Toolrooms and small machine shops hold round, square and octagonal bar on manual lathes and dividing heads. They want a four-jaw self-centring lathe chuck that one person can load by hand, with a loose key and no air, oil or electric supply. It must also hold rings from inside. It works daily among chips and cutting oil, so chips must be kept out of its drive, and it must be oiled without coming off the lathe.

The chuck bolts to the shop's own back plate for plain-back 200 mm chucks. We expect to sell 3,000 a year at a middle price: cost matters, but not at the expense of accuracy or a lasting grip.

| Need | Target or limit |
|---|---|
| Back plate, fixed | spigot 165 mm, 4.5 mm long; three M10 screws at 120° on a 180 mm circle; rim 200 mm |
| Bar gripped from outside | 5 to 75 mm |
| Rings gripped from inside | 70 to 180 mm |
| Bar passed right through | 55 mm |
| Strength at the key | 140 N·m |
| Total grip at that torque | at least 25 kN, kept when the key is removed |
| Key turns from smallest to largest bar | at most 25 |
| Spindle turned to bring a key position uppermost | at most 120° |
| Run-out of a test bar | at most 0.10 mm |
| Spindle speed | 2,500 rpm |
| Back plate face to end of jaws | at most 125 mm |
| Swing over the jaws at the largest work | at most 300 mm |
| Mass with key | at most 16 kg |
| Rotating outside | nothing but the jaws stands proud |

**Design reasoning**

## What the hand and the work ask

Hands are not torque wrenches, so I size for 160 N·m at the key instead of 140. I rate the grip there at 37 kN, or 9.25 kN a jaw. The work bears midway up the jaws, about 38 mm in front of where they are driven, so each jaw also tries to tip with 9.25 × 38.5 = 356 N·m.

The jaws need 35 mm of travel. I give them 40.75, which covers bars of 4 to 85 mm.

## Moving four jaws together

| Choice | Taken | Alternative, and why it loses |
|---|---|---|
| Jaw drive | flat spiral on a ring, the scroll | Four sliding wedge bars at 20° need 35 / tan 20° = 96 mm of slide each, so a bar is 118 long with the jaw's width. As it slides it sweeps 118 + 96 = 214, more than the 200 mm body. |
| Spiral pitch | 8 mm, with a 5:1 gear: 1.6 mm per key turn, 22 turns | A 6 mm pitch takes 29 turns. |
| Key positions | two opposed pinions, at most 90° away | One pinion can be 180° away. |
| Body | cast iron | Steel bar makes stronger guides, but about 4.4 kg must be cut out for the cavity alone. |

A spiral moves out 2 mm in a quarter turn. Four identical jaws would therefore stand on four different radii. I place their first teeth 6, 8, 10 and 12 mm behind the tips, which makes four different pieces. One to four dots match each jaw to its slot.

The spiral's lead angle is 1.5° at the inner end and 1.0° at the outer. Friction of 0.12 holds up to 6.8°, so the grip stays when the key comes out.

## A small pinion under a large load

The pinion has 10 teeth and the scroll 50, at module 3. At the middle of the teeth the pinion's pitch radius is 12.85 mm, so they carry 160 / 0.01285 = 12.5 kN. With a 20° pressure angle ten teeth would be undercut. At 30°, with an addendum of 0.9 module, they are not.

The pinion is carried at both ends: a 36 mm journal in the body's wall and a 16 mm pilot in the hub. The mesh pushes it outward with 12.5 × tan 30° × sin 11.3° = 1.4 kN. A pin across a groove in the journal takes that thrust. The back plate covers the pin's head.

The mesh also pushes the scroll forward with about 7 kN, onto the cavity floor. A collar on the rear cover stops it coming back, and leaves 0.15 mm of float.

## Keeping the bar central

The scroll sets the centre, so it runs closely on the hub: 94 H6 on 93.96 h6, a play of 0.040 to 0.084 mm. The driven pinion pushes it to one side. A bar then runs out by the whole play if the tips were ground with the scroll in the middle, but by up to 2 × 0.084 = 0.168 mm if they were ground with the other pinion tight. A way to centre the scroll for grinding has to be worked out. I don't go tighter, because I estimate that the scroll's bore closes by about 0.04 at the rated grip. The spiral's flanks and the jaws' teeth are ground after hardening, and the jaws' tips are trued in the assembled chuck.

## Iron guides for steel jaws

Ribs 14 mm high on the slot walls reach 5 mm into grooves in the jaws. At the widest opening about 50 mm of jaw is guided. The peak load is 6 × 356,000 / 50² = 854 N/mm, or 427 on each rib. With an arm of 2.7 mm, that bends the rib's root at 35 MPa. I want 25 MPa or less in grey iron for regular use, which corresponds to about 114 N·m at the key. The brief's 140 N·m gives 31, before the notch of the 0.5 mm root fillet. The iron's tensile strength is about 250 in walls this thick, but this stays open: higher ribs must be worked out before release.

## Pieces, materials and processes

| Piece | Material | Process at 3,000 a year | What it asks of the shape |
|---|---|---|---|
| Body | cast iron GJL-300 | sand cast, stress relieved, turned, milled, ground | cavity open to the back, slots open at both ends |
| Scroll | 20MnCr5 | forged ring, turned, milled, case-hardened, ground | round tooth roots, tapered ends on the spiral |
| Four jaws | 20MnCr5 | one forged blank, milled, case-hardened, ground | open grooves, room between teeth for the wheel |
| Two pinions | 20MnCr5 | turned, broached, milled, case-hardened, ground | chip room below the socket, neck behind the teeth |
| Two retaining pins | 23MnB4 | cold headed, thread rolled, hardened | small upset, socket on the axis |
| Cover | cast iron | sand cast, turned, painted | drafted notches |
| Key shank | 42CrMo4 | turned, milled, drilled, hardened | flats that run out in a radius, seat and shoulder for the spring |
| Key bar | 42CrMo4 | bright bar, cut and knurled | plain arms, knurl only in the middle |

Three M5 × 16 pan-head screws, two 6 mm press-in ball oilers and the key's spring are bought.

## A key for the full torque

The key's square is 11.85 mm, for a 12 mm socket. At 160 N·m it sees 160,000 / (0.208 × 11.85³) = 460 MPa in shear, or about 800 equivalent. Tempered as usual, 42CrMo4 this thick is only sure of about 750 before it yields, so the key needs a harder temper, still to be specified. A key for a 10 mm socket would see about 1,400 equivalent and risk yielding.

A key left in its socket is flung out when the spindle starts, so a spring round its neck is there to eject it once the hand lets go. The spring pushes on the pinion's end, at about 1 N/mm: 27 N with the key right in, and still 10 N as the square leaves the socket. The key weighs 5.2 N.

## Oil in, chips out

Two oilers sit in the front face, opposite each other, because a single one would leave the second pilot to its grease. Their ways open along the hub, past the spiral and the scroll's bore, to both pilots and the bevel teeth. The cover's lip stands 0.2 mm off a ledge in the body. That shields the gears from behind, but doesn't seal out coolant. Fine chips can still enter along the jaw slots, so the jaws and guides need regular cleaning. I know no cheap wiper that lets the jaws' teeth pass: will the buyer accept this cleaning, or pay for a sealed chuck?

## Order of assembly

1. Press the two oilers into the body.
2. Lower the scroll over the hub from behind.
3. Push in the greased pinions from the rim and screw in their pins.
4. Fit the cover and its three screws.
5. Turn the scroll to wind in the jaws, 1 to 4 by their dots, then grind their tips true.
6. Press the bar into the key, and push the spring over its square onto the seat.

## Check against the brief

| Target | Verdict |
|---|---|
| Back plate | met: 165 H7 recess, cover 5 mm deep in it, three M10 on 180, rim 200 |
| Bar 5 to 75 | met: 4 to 85, also square and octagonal, on flats 90° apart |
| Rings 70 to 180 | met: 63.5 to 201 |
| Bar through 55 | met: 65 bore |
| 140 N·m | not shown: higher ribs and a harder temper for the key are to be worked out, then tested at 160 |
| Grip 25 kN | to be tested: about 37 × 140 / 160 = 32 kN, strongly dependent on friction |
| Grip kept without the key | met: lead angle 1.5° at most |
| 25 key turns | met: 22 |
| 120° to a key position | met: 90° |
| Run-out 0.10 | not shown: scroll play gives up to 0.084 even with centred grinding, which leaves 0.016 for all else; closer pairing of scroll and hub is to be worked out, then tested |
| 2,500 rpm | missed on large bar until a torque wrench is worked out, otherwise to be tested; see below |
| Depth 125 | met: 110 |
| Swing 300 | met: 255 with the jaws at 85 mm |
| Mass 16 kg | met by estimate: about 14 (body 9, jaws 2, the rest 3) |
| Only jaws proud | met: pinions end 2 mm below the rim |
| Chips kept out of the drive | missed for fine chips, which can enter along the jaw slots |
| Oiled on the lathe | met: two oilers in the front face |
| Middle price | not costed: quotes for the pieces are needed |

The model doesn't have the torque wrench with its spring.

Weak spots that remain:

- **Speed and grip.** A 0.525 kg jaw on a 75 mm bar pulls outward with 0.525 × 0.076 × 262² = 2.7 kN at 2,500 rpm, 11 kN for all four. A comfortable 60 N·m gives only about 14 kN of grip. High speed on large bar needs full torque, so a speed chart comes with the chuck. At 60 N·m it allows a 75 mm bar 1,600 rpm, where the jaws lose 11 × (1,600 / 2,500)² = 4.5 kN and about 9.5 remain. For 2,500 rpm a half-metre torque wrench still has to be worked out, with a spring that ejects it. That needs a trial, because its one-sided weight can jam in the socket: a pull of 280 N then gives 140 N·m and leaves 32 − 11 = 21 kN. That adds cost and puts 31 MPa on the ribs more often, or 50 × 140 / 160 = 44 with work at the jaws' ends, which needs an endurance test.
- **Hand force.** Full torque means about 730 N on each arm of the key. Few hands give that, so it too depends on the torque wrench.
- **Work at the jaws' ends.** It raises the rib stress to about 50 MPa at 160 N·m, so the higher ribs must be sized for it.
- **No outer stop.** The jaws wind right out for cleaning. The spiral lets go of jaw 4 at a circle of about 105 mm. The body must get a mark for the 85 mm limit.
- **Key's spring.** It is sized for a key that stands upright in the uppermost socket. In a level socket the key's weight adds friction, which can hold it by about its last 6 mm. That calls for a stiffer spring, still to be sized; both positions are then to be tested.

design.py (build123d, millimetres) builds the pieces and their assembly, and ends with product, the parts list, where each made piece names the folder of its shop programs.

FILE: design.py
"""Four-jaw self-centring scroll chuck, 200 mm, plain back.

Body, scroll, cover and jaws are drawn on the chuck's axis: z = 0 is the mounting face, +z the jaws' side.
"""
from math import acos, asin, atan, cos, hypot, isclose, pi, radians, sin, sqrt, tan

from build123d import *


# Edges, and fits on the diameter or width
RIM_CHAMFER, CHAMFER, BREAK, FILLET = 1.5, 1, 0.5, 0.5
RUN, GUIDE, FLOAT = 0.06, 0.04, 0.15
TAP_DRILL, TAP_RUNOUT = {5: 4.2, 8: 6.8, 10: 8.5}, 5

# Body
BODY_D, BORE_D = 200, 65
BODY_H = 75
RECESS_D, RECESS_H = 165, 5  # plain chuck 200: H7 recess for the back plate
MOUNT_D, MOUNT_CIRCLE, MOUNT_SINK = 10, 180, 11.4  # plain chuck 200: 3 x M10
MOUNT_DEPTH = 20
MOUNT_ANGLES = (30, 150, 270)  # the cover screws lie on the same three lines
SLOT_ANGLES = (225, 315, 45, 135)  # of jaws 1 to 4
HUB_D, HUB_Z, HUB_PLAY = 94, 15, 0.04  # the scroll centres the work, so it runs closely on the hub
CAVITY_D, CAVITY_Z, FLOOR_Z = 153, 7.2, 56
THROAT, RIB_Z, RIB_EDGE = 12, 61, 0.8  # the guide ribs reach up to the face, and their tips guide the jaws sideways
UNDERCUT_W, UNDERCUT_Z = 23.2, 51.5  # room for a jaw's foot under the ribs
OILER_D, OILER_H, OILER_SEAT, OILER_R, OILER_PRESS, OIL_WAY = 6, 6, 7, 45.5, 0.02, 4
DOT_R, DOT_PITCH, SLOT_DOT, JAW_DOT = 1, 4, (80, 17), (66, 0)  # one to four dots pair each jaw with its slot

# Straight bevel pair, 5 : 1
MODULE, PINION_TEETH, SCROLL_TEETH = 3, 10, 50
PRESSURE_ANGLE, ADDENDUM, ROOT_R = 30, 0.9 * MODULE, 0.75  # steep and short, so that ten teeth have no undercut
THICKER, BACKLASH = 0.1, 0.3  # the pinion's teeth are thickened, so that the tips of both gears are 0.4 modules wide
PINION_Z = 27.5
PINION_PITCH_R, SCROLL_PITCH_R = MODULE * PINION_TEETH / 2, MODULE * SCROLL_TEETH / 2

# Pinion; x runs along it from the middle of the chuck
PILOT_D, PILOT_X, PILOT_HOLE_X = 16, 35.5, 34.5
TOE_X, HEEL_X, JOURNAL_X, PINION_END = 54, 74.5, 78, 98
JOURNAL_D, NECK_D, GROOVE_W, GROOVE_R = 36, 21.4, 6.2, 1
SEAT_SINK = 2.5  # depth of the lead-in to its seat
SQUARE, SOCKET_DEPTH, SOCKET_DRILL, SOCKET_SINK, CHIP_ROOM = 12, 17, 12.4, 17, 3  # for a 12 mm square chuck key

# Retaining pin
PIN_X, PIN_Y, PIN_TOP, PIN_SINK = 90, 14, 1, 10
PIN_THREAD, PIN_HEX, PIN_MOUTH = 8, 3, 4.4  # M8, for a 3 mm hexagon key
PIN_D, PIN_L, PIN_HEAD_L, PIN_HEX_DEPTH = 5.8, 47, 12, 4
PIN_HOLE, PIN_HOLE_DEPTH, PIN_TAP_DEPTH = 6, 47.8, 15  # the pin clamps nothing: screwed tight onto the hole's end, it is locked

# Jaws; x runs outward from the tip
JAW_AT = 15.5
JAW_W, TIP_W = 22, 3.5  # the tips close to 0.5 under the smallest bar
PITCH, FIRST_TOOTH, TOOTH_W, HOLLOW_R, ROUND_R = 8, 6, 3.8, 100, 40
JAW_L, LAST_TOOTH = 85, 7  # the last tooth starts no nearer to the end
JAW_MOST = 42.5  # it grips 4 to 85 from outside, with two or three teeth of each jaw in the spiral
STEPS, STEP_R = ((30, 110), (58, 99), (JAW_L, 88)), 30  # end and height of each step, for bores of 65 to 200
SERRATIONS, SERRATION_Z, SERRATION_PITCH, SERRATION_W, SERRATION_DEPTH = 6, 80, 5, 1.5, 0.8
WAIST = THROAT - GUIDE  # between the guide grooves

# Scroll
SCROLL_D, SCROLL_Z, SPIRAL_Z, SPIRAL_W = 149, 36.5, 51.5, 4
LAND_D, LAND_Z = 108, 41.5  # plain thrust face, sunk below the roots of the bevel teeth
SPIRAL_STEP, SPIRAL_FIRST, SPIRAL_LAST = 45, -2, 20  # the rib is a chain of tangent arcs, counted from jaw 1
LEAD_IN, NOSE_R = 12, 1  # each end of the rib tapers to a round nose, which picks up the jaws' teeth
SPIRAL_R = JAW_AT + FIRST_TOOTH + TOOTH_W / 2 + 3.5 * PITCH  # it passes between the fourth and fifth teeth of jaw 1
SPIRAL_TOP = FLOOR_Z - FLOAT / 3  # its crest runs on the cavity's floor
SPIRAL_ASIDE = PITCH / (2 * pi)  # its centres of curvature lie this far beside a slot's middle
TOOTH_Z, JAW_Z = SPIRAL_Z + FILLET, FLOOR_Z + FILLET

# Cover
COVER_D, COVER_BORE = 163.5, 65.5
SCREW_CIRCLE, SCREW_D, SCREW_CBORE, SCREW_CBORE_H = 82, 5, 11, 4.5
SCREW_HOLE, SCREW_L, SCREW_DEPTH = 5.5, 16, 13
COVER_RIM_T, COVER_WEB_T = 3.5, 6
SPIGOT_D, LIP_Z = CAVITY_D - 1, CAVITY_Z - 0.2  # it enters the cavity, and its lip closes on the body's ledge
COLLAR_D, COLLAR_BORE, COLLAR_END = 106, HUB_D + 0.4, LAND_Z - 2 * FLOAT / 3  # it holds the scroll forward
NOTCH_W, NOTCH_Z, NOTCH_R, NOTCH_DRAFT = PILOT_D + 3, 18, 6, 3

# Key
KEY_D, KEY_L, KEY_NECK_D, KEY_NECK_L = 22, 130, 18, 45
KEY_SQUARE, KEY_SQUARE_L, KEY_RUNOUT, KEY_TIP_D = SQUARE - 0.15, SOCKET_DEPTH + 3, 2, 15.6
BAR_Z, BAR_D, BAR_L, BAR_HOLE = 115, 12, 240, 12.05
KNURL_D = 12.09  # mean size of the bar's knurl, whose crests stand 0.1 higher
SPRING_WIRE, SPRING_D, SPRING_L, SPRING_COILS = 1.6, 20.2, 55, 9  # mean diameter and free length; it reaches 10 beyond the square
KEY_SEAT_D, KEY_SEAT_L = SPRING_D - SPRING_WIRE + 0.04, 6  # the spring's end coil is wound 0.4 tighter than drawn, and grips this seat

ROLL = 5
UP, DOWN = (Align.CENTER, Align.CENTER, Align.MIN), (Align.CENTER, Align.CENTER, Align.MAX)


def radial(r, angle):
    return Vector(r * cos(radians(angle)), r * sin(radians(angle)))


def turned(*points, axis=Axis.Z):
    """Revolves an outline in the XZ plane."""
    with BuildPart() as part:
        with BuildSketch(Plane.XZ):
            Polygon(*points, align=None)
        revolve(axis=axis)
    return part.part


def drill_point(d):
    return d / 2 * tan(radians(20))


def drilled(d, depth):
    """A blind hole along +z."""
    return turned((0, 0), (d / 2, 0), (d / 2, depth), (0, depth + drill_point(d)))


def tapped(d, depth, sink):
    """A countersunk blind thread along +z, with the drilled hole beyond it."""
    core, end = TAP_DRILL[d], depth + TAP_RUNOUT
    return turned((0, 0), (sink / 2, 0), (d / 2, (sink - d) / 2), (d / 2, depth), (core / 2, depth), (core / 2, end), (0, end + drill_point(core)))


def dots(number, x, y):
    """Where the dots of a jaw or slot lie, in a row along it."""
    return [(x + k * DOT_PITCH, y) for k in range(number)]


def make_body():
    r, recess, wall, hub, bore = BODY_D / 2, RECESS_D / 2, CAVITY_D / 2, (HUB_D - HUB_PLAY) / 2, BORE_D / 2
    under, tip = UNDERCUT_W / 2, THROAT / 2
    with BuildPart() as body:
        add(turned((recess + CHAMFER, 0), (r - RIM_CHAMFER, 0), (r, RIM_CHAMFER), (r, BODY_H - RIM_CHAMFER), (r - RIM_CHAMFER, BODY_H),
                   (bore + CHAMFER, BODY_H), (bore, BODY_H - CHAMFER), (bore, HUB_Z), (hub - CHAMFER, HUB_Z), (hub, HUB_Z + CHAMFER),
                   (hub, FLOOR_Z), (wall, FLOOR_Z), (wall, CAVITY_Z), (recess, CAVITY_Z), (recess, CHAMFER)))
        # Jaw slots, with a guide rib on each wall
        for angle in SLOT_ANGLES[:2]:
            with BuildSketch(Plane.YZ.rotated((0, 0, angle))) as slot:
                Polygon((0, UNDERCUT_Z), (under, UNDERCUT_Z), (under, RIB_Z), (tip + RIB_EDGE, RIB_Z), (tip, RIB_Z + RIB_EDGE),
                        (tip, BODY_H - RIB_EDGE), (tip + RIB_EDGE, BODY_H), (0, BODY_H), align=None)
                fillet(slot.vertices().group_by(Axis.X)[-1].sort_by(Axis.Y)[-1], FILLET)
                mirror(about=Plane.YZ)
            extrude(amount=r, both=True, mode=Mode.SUBTRACT)
        for number, angle in enumerate(SLOT_ANGLES, 1):
            with Locations(Location((0, 0, BODY_H), angle)), Locations(*dots(number, *SLOT_DOT)):
                Cone(0, DOT_R, DOT_R, align=DOWN, mode=Mode.SUBTRACT)
        # Pinion seats, and the holes of their retaining pins
        with PolarLocations(0, 2):
            with Locations(Location((r, 0, PINION_Z), (0, -90, 0))):
                Cylinder(JOURNAL_D / 2, r - TOE_X, align=UP, mode=Mode.SUBTRACT)
                Cone(JOURNAL_D / 2 + SEAT_SINK, JOURNAL_D / 2, SEAT_SINK, align=UP, mode=Mode.SUBTRACT)
                Cylinder(PILOT_D / 2, r - PILOT_HOLE_X, align=UP, mode=Mode.SUBTRACT)
            with Locations((PIN_X, PIN_Y)):
                add(tapped(PIN_THREAD, PIN_TAP_DEPTH, PIN_SINK), mode=Mode.SUBTRACT)
                add(drilled(PIN_HOLE, PIN_HOLE_DEPTH), mode=Mode.SUBTRACT)
        # Threads for the back plate and the cover
        with PolarLocations(MOUNT_CIRCLE / 2, 3, MOUNT_ANGLES[0]):
            add(tapped(MOUNT_D, MOUNT_DEPTH, MOUNT_SINK), mode=Mode.SUBTRACT)
        with Locations((0, 0, HUB_Z)), PolarLocations(SCREW_CIRCLE / 2, 3, MOUNT_ANGLES[0]):
            add(tapped(SCREW_D, SCREW_DEPTH, SCREW_D + 2 * BREAK), mode=Mode.SUBTRACT)
        # Each oil way runs down the hub as an open groove, past the spiral and the scroll's bore, to a pilot and the bevel teeth
        with Locations((0, 0, BODY_H)), PolarLocations(OILER_R, 2):
            CounterBoreHole(OIL_WAY / 2, OILER_D / 2, OILER_SEAT, BODY_H - PINION_Z - PILOT_D / 4)
    return body.part


def spiral(k, offset=0):
    """Centre, radius and start angle of the spiral's arc number k, offset outward from the rib's middle."""
    growth, start = PITCH * SPIRAL_STEP / 360, SLOT_ANGLES[0] + k * SPIRAL_STEP
    centre = radial(growth / 2 / sin(radians(SPIRAL_STEP / 2)), start + SPIRAL_STEP / 2 + 90)
    return centre, SPIRAL_R + (k + 0.5) * growth + offset, start


def spiral_point(way):
    """Where the tapers of the rib's outer (1) or inner (-1) end would meet, and the angle at which they point."""
    centre, radius, start = spiral(SPIRAL_LAST - 1 if way > 0 else SPIRAL_FIRST)
    angle = start + SPIRAL_STEP * (way > 0)
    return centre + radial(radius, angle) + radial(LEAD_IN, angle + 90 * way), angle + 90 * way


def scroll_gap():
    """Slope of the line in which a tooth gap's flanks meet, and their half angle across it, in radians."""
    depth = (pi * MODULE / 2 + THICKER + BACKLASH) / 2 / tan(radians(PRESSURE_ANGLE))
    slope = atan(PINION_PITCH_R / SCROLL_PITCH_R) + atan(depth / hypot(PINION_PITCH_R, SCROLL_PITCH_R))
    return slope, asin(sin(radians(PRESSURE_ANGLE)) / cos(slope))


def scroll_tips():
    """The tip cone, from the flat at its inner end to the rim."""
    rise = (PINION_PITCH_R - ADDENDUM) / SCROLL_PITCH_R
    return ((SCROLL_Z - PINION_Z) / rise, SCROLL_Z), (SCROLL_D / 2, PINION_Z + SCROLL_D / 2 * rise)


def make_scroll():
    bore, (slope, flank), deep = HUB_D / 2, scroll_gap(), 3 * MODULE
    with BuildPart() as scroll:
        add(turned((0, LAND_Z), (LAND_D / 2, LAND_Z), (LAND_D / 2, SCROLL_Z), *scroll_tips(), (SCROLL_D / 2, SPIRAL_Z), (0, SPIRAL_Z)))
        fillet(scroll.edges().filter_by_position(Axis.Z, LAND_Z, LAND_Z).sort_by(SortBy.LENGTH)[-1], FILLET)
        # Spiral rib
        points = [spiral_point(way)[0] for way in (-1, 1)]
        with BuildSketch(Plane.XY.offset(SPIRAL_Z)) as rib:
            with BuildLine():
                inner, outer = ([CenterArc(*spiral(k, side * SPIRAL_W / 2), SPIRAL_STEP) for k in range(SPIRAL_FIRST, SPIRAL_LAST)] for side in (-1, 1))
                Polyline(inner[0] @ 0, points[0], outer[0] @ 0)
                Polyline(inner[-1] @ 1, points[1], outer[-1] @ 1)
            make_face()
            fillet([rib.vertices().sort_by_distance(point)[0] for point in points], NOSE_R)
        extrude(amount=SPIRAL_TOP - SPIRAL_Z)
        fillet(scroll.edges(Select.LAST).group_by(Axis.Z)[0], FILLET)
        # Bore
        add(turned((0, LAND_Z), (bore + BREAK, LAND_Z), (bore, LAND_Z + BREAK), (bore, SPIRAL_TOP), (0, SPIRAL_TOP)), mode=Mode.SUBTRACT)
        # Bevel teeth: straight flanks that run to the apex, round roots
        with BuildPart(mode=Mode.PRIVATE) as gap:
            with BuildSketch(Plane((0, 0, PINION_Z), x_dir=(0, 1, 0), z_dir=(cos(slope), 0, sin(slope))).offset(BORE_D / 2)) as vee:
                Polygon((0, 0), (-deep * tan(flank), -deep), (deep * tan(flank), -deep), align=None)
                fillet(vee.vertices().sort_by(Axis.Y)[-1], ROOT_R)
            extrude(amount=SCROLL_PITCH_R)
        with PolarLocations(0, SCROLL_TEETH):
            add(gap.part, mode=Mode.SUBTRACT)
    return scroll.part


def pinion_flank(share):
    """A point and normal of a gap's involute flank at the pitch cone's large end; share runs from the base circle to just over the tip."""
    alpha = radians(PRESSURE_ANGLE)
    base = PINION_PITCH_R * cos(alpha)
    roll = share * tan(acos(base / (PINION_PITCH_R + MODULE)))
    turn = (pi * MODULE / 2 - THICKER) / 2 / PINION_PITCH_R - (tan(alpha) - alpha) + roll
    normal = Vector(-cos(turn), sin(turn))
    return Vector(sin(turn), cos(turn)) * base + normal * base * roll, normal


def pinion_tips():
    """The tip cone, as (x, radius)."""
    return [(x, x * (PINION_PITCH_R + ADDENDUM) / SCROLL_PITCH_R) for x in (TOE_X, HEEL_X)]


def make_pinion():
    """Along +x, with the apex of its cones at the origin."""
    pilot, journal, neck = (PILOT_D - RUN) / 2, (JOURNAL_D - RUN) / 2, NECK_D / 2
    near, far = PIN_X - GROOVE_W / 2, PIN_X + GROOVE_W / 2
    with BuildPart() as pinion:
        add(turned((PILOT_X, 0), (PILOT_X, pilot - BREAK), (PILOT_X + BREAK, pilot), (TOE_X, pilot), *pinion_tips(), (HEEL_X, neck),
                   (JOURNAL_X, neck), (JOURNAL_X, journal - CHAMFER), (JOURNAL_X + CHAMFER, journal), (near, journal), (near, neck), (far, neck),
                   (far, journal), (PINION_END - CHAMFER, journal), (PINION_END, journal - CHAMFER), (PINION_END, 0), axis=Axis.X))
        fillet(pinion.edges().filter_by(GeomType.CIRCLE).filter_by(lambda edge: isclose(edge.radius, neck)), GROOVE_R)
        fillet(pinion.edges().filter_by_position(Axis.X, TOE_X, TOE_X).sort_by(SortBy.LENGTH)[0], GROOVE_R)
        # Bevel teeth
        with BuildPart(mode=Mode.PRIVATE) as gap:
            for x in (TOE_X - GROOVE_R, HEEL_X + 1):
                flank = [pinion_flank(k / 6)[0] * (x / SCROLL_PITCH_R) for k in range(7)]
                with BuildSketch(Plane.YZ.offset(x)):
                    with BuildLine():
                        right = Spline(*flank)
                        left = Spline(*[(-p.X, p.Y) for p in flank])
                        TangentArc(right @ 0, left @ 0, tangent=-flank[0])
                        Polyline(right @ 1, (0, JOURNAL_D), left @ 1)
                    make_face()
            loft(ruled=True)
        with Locations(*[Rot((k + 0.5) * 360 / PINION_TEETH, 0, 0) for k in range(PINION_TEETH)]):
            add(gap.part, mode=Mode.SUBTRACT)
        # Key socket
        with Locations(Location((PINION_END, 0, 0), (0, -90, 0))):
            add(drilled(SOCKET_DRILL, SOCKET_DEPTH + CHIP_ROOM), mode=Mode.SUBTRACT)
            Cone(SOCKET_SINK / 2, 0, SOCKET_SINK / 2, align=UP, mode=Mode.SUBTRACT)
        with BuildSketch(Plane.YZ.offset(PINION_END)):
            RectangleRounded(SQUARE, SQUARE, CHAMFER)
        extrude(amount=-SOCKET_DEPTH, mode=Mode.SUBTRACT)
    return pinion.part


def jaw_teeth(number):
    """Where each tooth's hollow flank lies; a jaw's teeth stand a quarter pitch behind those of the jaw before."""
    first = FIRST_TOOTH + (number - 1) * PITCH // 4
    return range(first, JAW_L - LAST_TOOTH + 1, PITCH)


def make_jaw(number):
    half, top = JAW_W / 2, STEPS[0][1]
    with BuildPart() as jaw:
        # Steps, rounded to grip in a bore
        for end, height in STEPS:
            side = end - STEP_R + sqrt(STEP_R**2 - half**2)
            with BuildSketch(Plane.XY.offset(JAW_Z)):
                with BuildLine():
                    Polyline((side, half), (0, half), (0, -half), (side, -half))
                    ThreePointArc((side, -half), (end, 0), (side, half))
                make_face()
            extrude(amount=height - JAW_Z)
        for _, tread in STEPS[1:]:
            fillet(jaw.edges().filter_by(GeomType.CIRCLE).filter_by_position(Axis.Z, tread, tread).sort_by(Axis.X)[0], FILLET)
        # Crescent teeth: flatter than the spiral's outer turn on one flank, tighter than its inner turn on the other
        with BuildSketch(mode=Mode.PRIVATE) as tooth:
            with Locations((TOOTH_W - ROUND_R, SPIRAL_ASIDE)):
                Circle(ROUND_R)
            with Locations((-HOLLOW_R, SPIRAL_ASIDE)):
                Circle(HOLLOW_R, mode=Mode.SUBTRACT)
            Rectangle(2 * PITCH, JAW_W, mode=Mode.INTERSECT)
        with BuildSketch(Plane.XY.offset(TOOTH_Z)):
            with Locations(*[(x, 0) for x in jaw_teeth(number)]):
                add(tooth.sketch)
        extrude(amount=JAW_Z - TOOTH_Z)
        roots = jaw.edges().filter_by(GeomType.CIRCLE).filter_by_position(Axis.Z, JAW_Z, JAW_Z)
        fillet([edge for edge in roots if edge.radius > STEP_R + 1], FILLET)
        # Bevels, on which the four tips meet
        with BuildSketch(Plane.XY.offset(TOOTH_Z)):
            Polygon((0, TIP_W / 2), (half, TIP_W / 2 + half), (0, TIP_W / 2 + half), align=None)
            mirror(about=Plane.XZ)
        extrude(amount=top - TOOTH_Z, mode=Mode.SUBTRACT)
        # Guide grooves
        with BuildSketch(Plane.YZ):
            with Locations((0, (RIB_Z + BODY_H) / 2)), GridLocations(WAIST + JAW_W, 0, 2, 1):
                RectangleRounded(JAW_W, BODY_H - RIB_Z + GUIDE, RIB_EDGE)
        extrude(amount=JAW_L, mode=Mode.SUBTRACT)
        # Serrations across the gripping face
        with Locations(*[(0, 0, SERRATION_Z + k * SERRATION_PITCH) for k in range(SERRATIONS)]):
            Box(2 * SERRATION_DEPTH, JAW_W, SERRATION_W, align=UP, mode=Mode.SUBTRACT)
        with Locations((0, 0, STEPS[-1][1])), Locations(*dots(number, *JAW_DOT)):
            Cone(0, DOT_R, DOT_R, align=DOWN, mode=Mode.SUBTRACT)
    return jaw.part


def cover_notches():
    """Cast into the collar, where the pinions' pilots pass."""
    top = NOTCH_W / 2 + (FLOOR_Z - NOTCH_Z) * tan(radians(NOTCH_DRAFT))
    with BuildPart() as notches:
        with BuildSketch(Plane.YZ) as notch:
            Polygon((-NOTCH_W / 2, NOTCH_Z), (NOTCH_W / 2, NOTCH_Z), (top, FLOOR_Z), (-top, FLOOR_Z), align=None)
            fillet(notch.vertices().group_by(Axis.Y)[0], NOTCH_R)
        extrude(amount=COVER_D / 2, both=True)
    return notches.part


def make_cover():
    r, bore, collar, seat = COVER_D / 2, COVER_BORE / 2, COLLAR_D / 2, COLLAR_BORE / 2
    with BuildPart() as cover:
        add(turned((bore + BREAK, RECESS_H), (r - BREAK, RECESS_H), (r, RECESS_H + BREAK), (r, LIP_Z), (SPIGOT_D / 2, LIP_Z),
                   (SPIGOT_D / 2, RECESS_H + COVER_RIM_T), (collar, RECESS_H + COVER_WEB_T), (collar, COLLAR_END), (seat, COLLAR_END),
                   (seat, HUB_Z), (bore, HUB_Z), (bore, RECESS_H + BREAK)))
        add(cover_notches(), mode=Mode.SUBTRACT)
        with Locations(*[Pos(radial(SCREW_CIRCLE / 2, angle)) * Location((0, 0, RECESS_H), (180, 0, 0)) for angle in MOUNT_ANGLES]):
            CounterBoreHole(SCREW_HOLE / 2, SCREW_CBORE / 2, SCREW_CBORE_H, HUB_Z - RECESS_H)
    return cover.part


def make_retaining_pin():
    head, shank = PIN_THREAD / 2, PIN_D / 2
    with BuildPart() as pin:
        add(turned((0, PIN_MOUTH / 2), (PIN_MOUTH / 2, 0), (head - CHAMFER, 0), (head, CHAMFER), (head, PIN_HEAD_L - CHAMFER),
                   (shank, PIN_HEAD_L), (shank, PIN_L - BREAK), (shank - BREAK, PIN_L), (0, PIN_L)))
        with BuildSketch():
            RegularPolygon(PIN_HEX / 2, 6, major_radius=False)
        extrude(amount=PIN_HEX_DEPTH, mode=Mode.SUBTRACT)
    return pin.part


def key_neck():
    """The shank's turned end, as (radius, z)."""
    neck, tip, seat, start = KEY_NECK_D / 2, KEY_TIP_D / 2, KEY_SEAT_D / 2, KEY_NECK_L - KEY_SEAT_L
    return [(tip, CHAMFER), (tip, KEY_SQUARE_L), (neck, KEY_SQUARE_L + 2), (neck, start - BREAK), (seat, start),
            (seat, KEY_NECK_L), (KEY_D / 2 - BREAK, KEY_NECK_L), (KEY_D / 2, KEY_NECK_L + BREAK)]


def make_key_shank():
    r, flat = KEY_D / 2, KEY_SQUARE / 2
    with BuildPart() as key:
        add(turned((0, 0), (KEY_TIP_D / 2 - CHAMFER, 0), *key_neck(), (r, KEY_L - CHAMFER), (r - CHAMFER, KEY_L), (0, KEY_L)))
        # The square's flats start with a chamfer and run out in a radius
        for plane in (Plane.XZ, Plane.YZ):
            with BuildSketch(plane):
                with GridLocations(KEY_SQUARE + KEY_D, 0, 2, 1):
                    RectangleRounded(KEY_D, 2 * KEY_SQUARE_L, KEY_RUNOUT)
                Polygon((flat - CHAMFER, 0), (flat, 0), (flat, CHAMFER), align=None)
                mirror(about=Plane.YZ)
            extrude(amount=r, both=True, mode=Mode.SUBTRACT)
        with Locations((0, 0, BAR_Z)):
            Cylinder(BAR_HOLE / 2, KEY_D, rotation=(90, 0, 0), mode=Mode.SUBTRACT)
    return key.part


def make_key_bar():
    """Bright bar, h9: its arms slide through the shank's drilled hole, and a knurl makes its middle tight."""
    with BuildPart() as bar:
        Cylinder(BAR_D / 2, BAR_L)
        chamfer(bar.edges().filter_by(GeomType.CIRCLE), CHAMFER)
        Cylinder(KNURL_D / 2, KEY_D)
    return bar.part


def make_key_spring():
    """Compression spring that ejects the key, drawn at its free length."""
    height = SPRING_L - SPRING_WIRE
    with BuildPart() as spring:
        with BuildLine():
            coil = Helix(height / SPRING_COILS, height, SPRING_D / 2, center=(0, 0, SPRING_WIRE / 2))
        with BuildSketch(Plane(coil @ 0, z_dir=coil % 0)):
            Circle(SPRING_WIRE / 2)
        sweep(is_frenet=True)
    return spring.part


def make_cover_screw():
    """ISO 7045 M5, cross recess 2."""
    head_r, head_h, rim_h, recess_r, recess_z = 4.75, 3.7, 2.1, 2.6, 1
    with BuildPart() as screw:
        with BuildSketch(Plane.XZ):
            with BuildLine():
                Polyline((0, head_h), (0, -SCREW_L), (SCREW_D / 2, -SCREW_L), (SCREW_D / 2, 0), (head_r, 0), (head_r, rim_h))
                TangentArc((0, head_h), (head_r, rim_h), tangent=(1, 0))
            make_face()
        revolve(axis=Axis.Z)
        for plane in (Plane.XZ, Plane.YZ):
            with BuildSketch(plane):
                Polygon((-recess_r, head_h), (-0.8, recess_z), (0.8, recess_z), (recess_r, head_h), align=None)
            extrude(amount=0.55, both=True, mode=Mode.SUBTRACT)
        with Locations((0, 0, recess_z)):
            Cone(0.6, 1.7, head_h - recess_z, align=UP, mode=Mode.SUBTRACT)
    return screw.part


def make_oiler():
    """Press-in ball oiler, DIN 3410 F."""
    with BuildPart() as oiler:
        Cylinder((OILER_D + OILER_PRESS) / 2, OILER_H, align=DOWN)
        Hole(1.25, 1)
        with Locations((0, 0, -1.6)):
            Sphere(1.5)
    return oiler.part


if __name__ == "__main__":
    chuck = Pos(0, 0, BODY_D / 2) * Rot(-90, 0, 0) * Rot(0, 0, ROLL)
    key = Pos(-KEY_L / 2 - 10, BODY_H + 50 + BAR_L / 2, KEY_D / 2) * Rot(0, 90, 0)
    slots = [chuck * Rot(0, 0, angle) for angle in SLOT_ANGLES]
    sides = [chuck * Rot(0, 0, angle) for angle in (0, 180)]
    screws = [chuck * Rot(0, 0, angle) * Pos(SCREW_CIRCLE / 2, 0, RECESS_H + SCREW_CBORE_H) * Rot(180, 0, 0) for angle in MOUNT_ANGLES]
    pinion, pin, screw, oiler = make_pinion(), make_retaining_pin(), make_cover_screw(), make_oiler()
    assembly = Compound(children=[
        chuck * make_body(),  # Body-1
        chuck * make_scroll(),  # Scroll-1
        slots[0] * Pos(JAW_AT, 0, 0) * make_jaw(1),  # Jaw 1-1
        slots[1] * Pos(JAW_AT, 0, 0) * make_jaw(2),  # Jaw 2-1
        slots[2] * Pos(JAW_AT, 0, 0) * make_jaw(3),  # Jaw 3-1
        slots[3] * Pos(JAW_AT, 0, 0) * make_jaw(4),  # Jaw 4-1
        *[side * Pos(0, 0, PINION_Z) * pinion for side in sides],  # Pinion
        *[side * Pos(PIN_X, PIN_Y, PIN_TOP) * pin for side in sides],  # Retaining pin
        chuck * make_cover(),  # Cover-1
        *[place * screw for place in screws],  # Cover screw
        *[side * Pos(OILER_R, 0, BODY_H - BREAK) * oiler for side in sides],  # Oiler
        key * make_key_shank(),  # Key shank-1
        key * Pos(0, 0, BAR_Z) * Rot(90, 0, 0) * make_key_bar(),  # Key bar-1
        key * Pos(0, 0, KEY_NECK_L - SPRING_L) * make_key_spring(),  # Key spring-1
    ])

    FRONT, BACK, JAWS = [0, 1, 0], [0, -1, 0], (1, 2, 3, 4)
    RATIO = SCROLL_TEETH / PINION_TEETH
    SHUT, OPEN = TIP_W / 2 - JAW_AT, JAW_MOST - JAW_AT  # travel of a jaw
    OUT = int(spiral(SPIRAL_LAST - 1, -SPIRAL_W / 2)[1] - JAW_AT - jaw_teeth(4)[0] - TOOTH_W)  # the spiral's end lets go of jaw 4
    KEY_TURN = 360 * RATIO / PITCH  # degrees of the key for a millimetre of it
    KEY_TORQUE, GRIP = 160, 37000  # N m at most, and the rated N of all four jaws at that torque
    outward = lambda place: list(place.x_axis.direction)
    on_axis = lambda z: [0, z, BODY_D / 2]
    product = {
        "name": "Four-jaw self-centring lathe chuck, 200 mm",
        "yearly": 3000,
        "pieces": {
            "Body": {"folder": "body", "material": "cast iron GJL-300", "finish": "steel",
                     "threads": [{"male": False, "d": PIN_THREAD, "pitch": 1.25, "from": [s * PIN_X, s * PIN_Y, 0], "to": [s * PIN_X, s * PIN_Y, PIN_TAP_DEPTH]} for s in (1, -1)]},
            "Scroll": {"folder": "scroll", "material": "case-hardening steel 20MnCr5", "finish": "steel"},
            **{f"Jaw {n}": {"folder": f"jaw_{n}", "material": "case-hardening steel 20MnCr5", "finish": "blackened steel"} for n in JAWS},
            "Pinion": {"folder": "pinion", "material": "case-hardening steel 20MnCr5", "finish": "blackened steel"},
            "Retaining pin": {"folder": "retaining_pin", "material": "bolt steel 23MnB4", "finish": "blackened steel",
                              "threads": [{"male": True, "d": PIN_THREAD, "pitch": 1.25, "from": [0, 0, 0], "to": [0, 0, PIN_HEAD_L]}]},
            "Cover": {"folder": "cover", "material": "cast iron", "finish": "#d6d5d8 paint"},
            "Key shank": {"folder": "key_shank", "material": "alloy steel 42CrMo4", "finish": "blackened steel"},
            "Key bar": {"folder": "key_bar", "material": "alloy steel 42CrMo4", "finish": "blackened steel"},
            "Cover screw": {"bought": f"ISO7045 M{SCREW_D}x{SCREW_L}", "finish": "blackened steel"},
            "Oiler": {"bought": "press-in ball oiler DIN 3410 F 6 x 6", "material": "brass", "finish": "brass", "grams": 1},
            "Key spring": {"bought": f"compression spring {SPRING_WIRE} x {SPRING_D} x {SPRING_L}, {SPRING_COILS} coils", "material": "spring steel", "finish": "steel", "grams": 9},
        },
        "tolerances": {"Body": {"features": [{"at": [0, (HUB_D - HUB_PLAY) / 2, LAND_Z], "size": "h6"}]},
                       "Scroll": {"features": [{"at": [0, HUB_D / 2, (LAND_Z + SPIRAL_Z) / 2], "size": "H6"}]}},
        "bodies": {"body": ["Body-1"], "scroll": ["Scroll-1"], "pinion 1": ["Pinion-1"], "pinion 2": ["Pinion-2"],
                   **{f"jaw {n}": [f"Jaw {n}-1"] for n in JAWS}},
        "joins": [["Oiler-1", "Body-1", "press"], ["Oiler-2", "Body-1", "press"], ["Key bar-1", "Key shank-1", "press"], ["Key spring-1", "Key shank-1", "press"]],
        "joints": [
            # The key is put into either pinion. There is no outer stop: the jaws wind right out, number 4 first
            {"name": "key", "type": "hinge", "on": "body", "moves": "pinion 1", "at": on_axis(PINION_Z), "axis": outward(sides[0]),
             "range": [SHUT * KEY_TURN, OUT * KEY_TURN]},
            {"name": "idler", "type": "hinge", "on": "body", "moves": "pinion 2", "at": on_axis(PINION_Z), "axis": outward(sides[1])},
            {"name": "scroll", "type": "hinge", "on": "body", "moves": "scroll", "at": on_axis(SPIRAL_Z), "axis": BACK},
            *[{"name": f"jaw {n}", "type": "slide", "on": "body", "moves": f"jaw {n}", "at": on_axis(RIB_Z), "axis": outward(slot),
               "range": [SHUT, OUT], "comes_out": True} for n, slot in zip(JAWS, slots)],
        ],
        "couples": [
            {"follows": "scroll", "drive": "key", "ratio": 1 / RATIO, "between": ["Scroll-1", "Pinion-1"]},
            {"follows": "idler", "drive": "scroll", "ratio": RATIO, "between": ["Pinion-2", "Scroll-1"]},
            *[{"follows": f"jaw {n}", "drive": "scroll", "ratio": PITCH / 360, "between": [f"Jaw {n}-1", "Scroll-1"]} for n in JAWS],
        ],
        "stops": [{"joint": "key", "at": SHUT * KEY_TURN, "between": ["Jaw 1-1", "Jaw 2-1"]}],
        "order": [
            {"put": ["Body-1"]},
            {"put": ["Oiler-1", "Oiler-2"], "from": FRONT, "travel": 15},
            *[{"put": [f"Jaw {n}-1"], "from": outward(slot), "travel": 95} for n, slot in zip(JAWS, slots)],
            {"put": ["Scroll-1"], "from": BACK, "travel": 65},
            *[{"put": [f"Pinion-{n}"], "from": outward(side), "travel": 70} for n, side in enumerate(sides, 1)],
            {"put": ["Retaining pin-1", "Retaining pin-2"], "from": BACK, "travel": 55},
            {"put": ["Cover-1"], "from": BACK, "travel": 45},
            {"put": ["Cover screw-1", "Cover screw-2", "Cover screw-3"], "from": BACK, "travel": 35},
            {"group": "key", "steps": [{"put": ["Key shank-1"]}, {"put": ["Key bar-1"], "from": FRONT, "travel": 145},
                                       {"put": ["Key spring-1"], "from": [-1, 0, 0], "travel": 60}]},
            {"put": ["@key"], "from": FRONT, "travel": 60},
        ],
        "show": [{"move": {"key": SHUT * KEY_TURN}, "seconds": 1.5}, {"move": {"key": OPEN * KEY_TURN}, "seconds": 3}, {"move": {"key": 0}, "seconds": 2}],
        "stands": False, "mounted": ["Body-1"], "part_of": "lathe", "beside": ["Key shank-1", "Key bar-1", "Key spring-1"],
        "spec": {
            "mates": [["Body-1", "plain chuck 200"]], "size": [BODY_D, None, BODY_D], "grams": 14000,
            "work": [{"drive": "key", "by": "arm", "out": "jaw 1", "travel": OUT - SHUT, "newtons": GRIP / 4, "rated": 1000 * KEY_TORQUE}],
            "loads": [{"joint": "key", "newton_metres": KEY_TORQUE},
                      *[{"on": f"Jaw {n}-1", "newtons": GRIP / 4, "way": outward(slot), "at": list((slot * Pos(JAW_AT, 0, (BODY_H + STEPS[0][1]) / 2)).position)} for n, slot in zip(JAWS, slots)]],
        },
    }
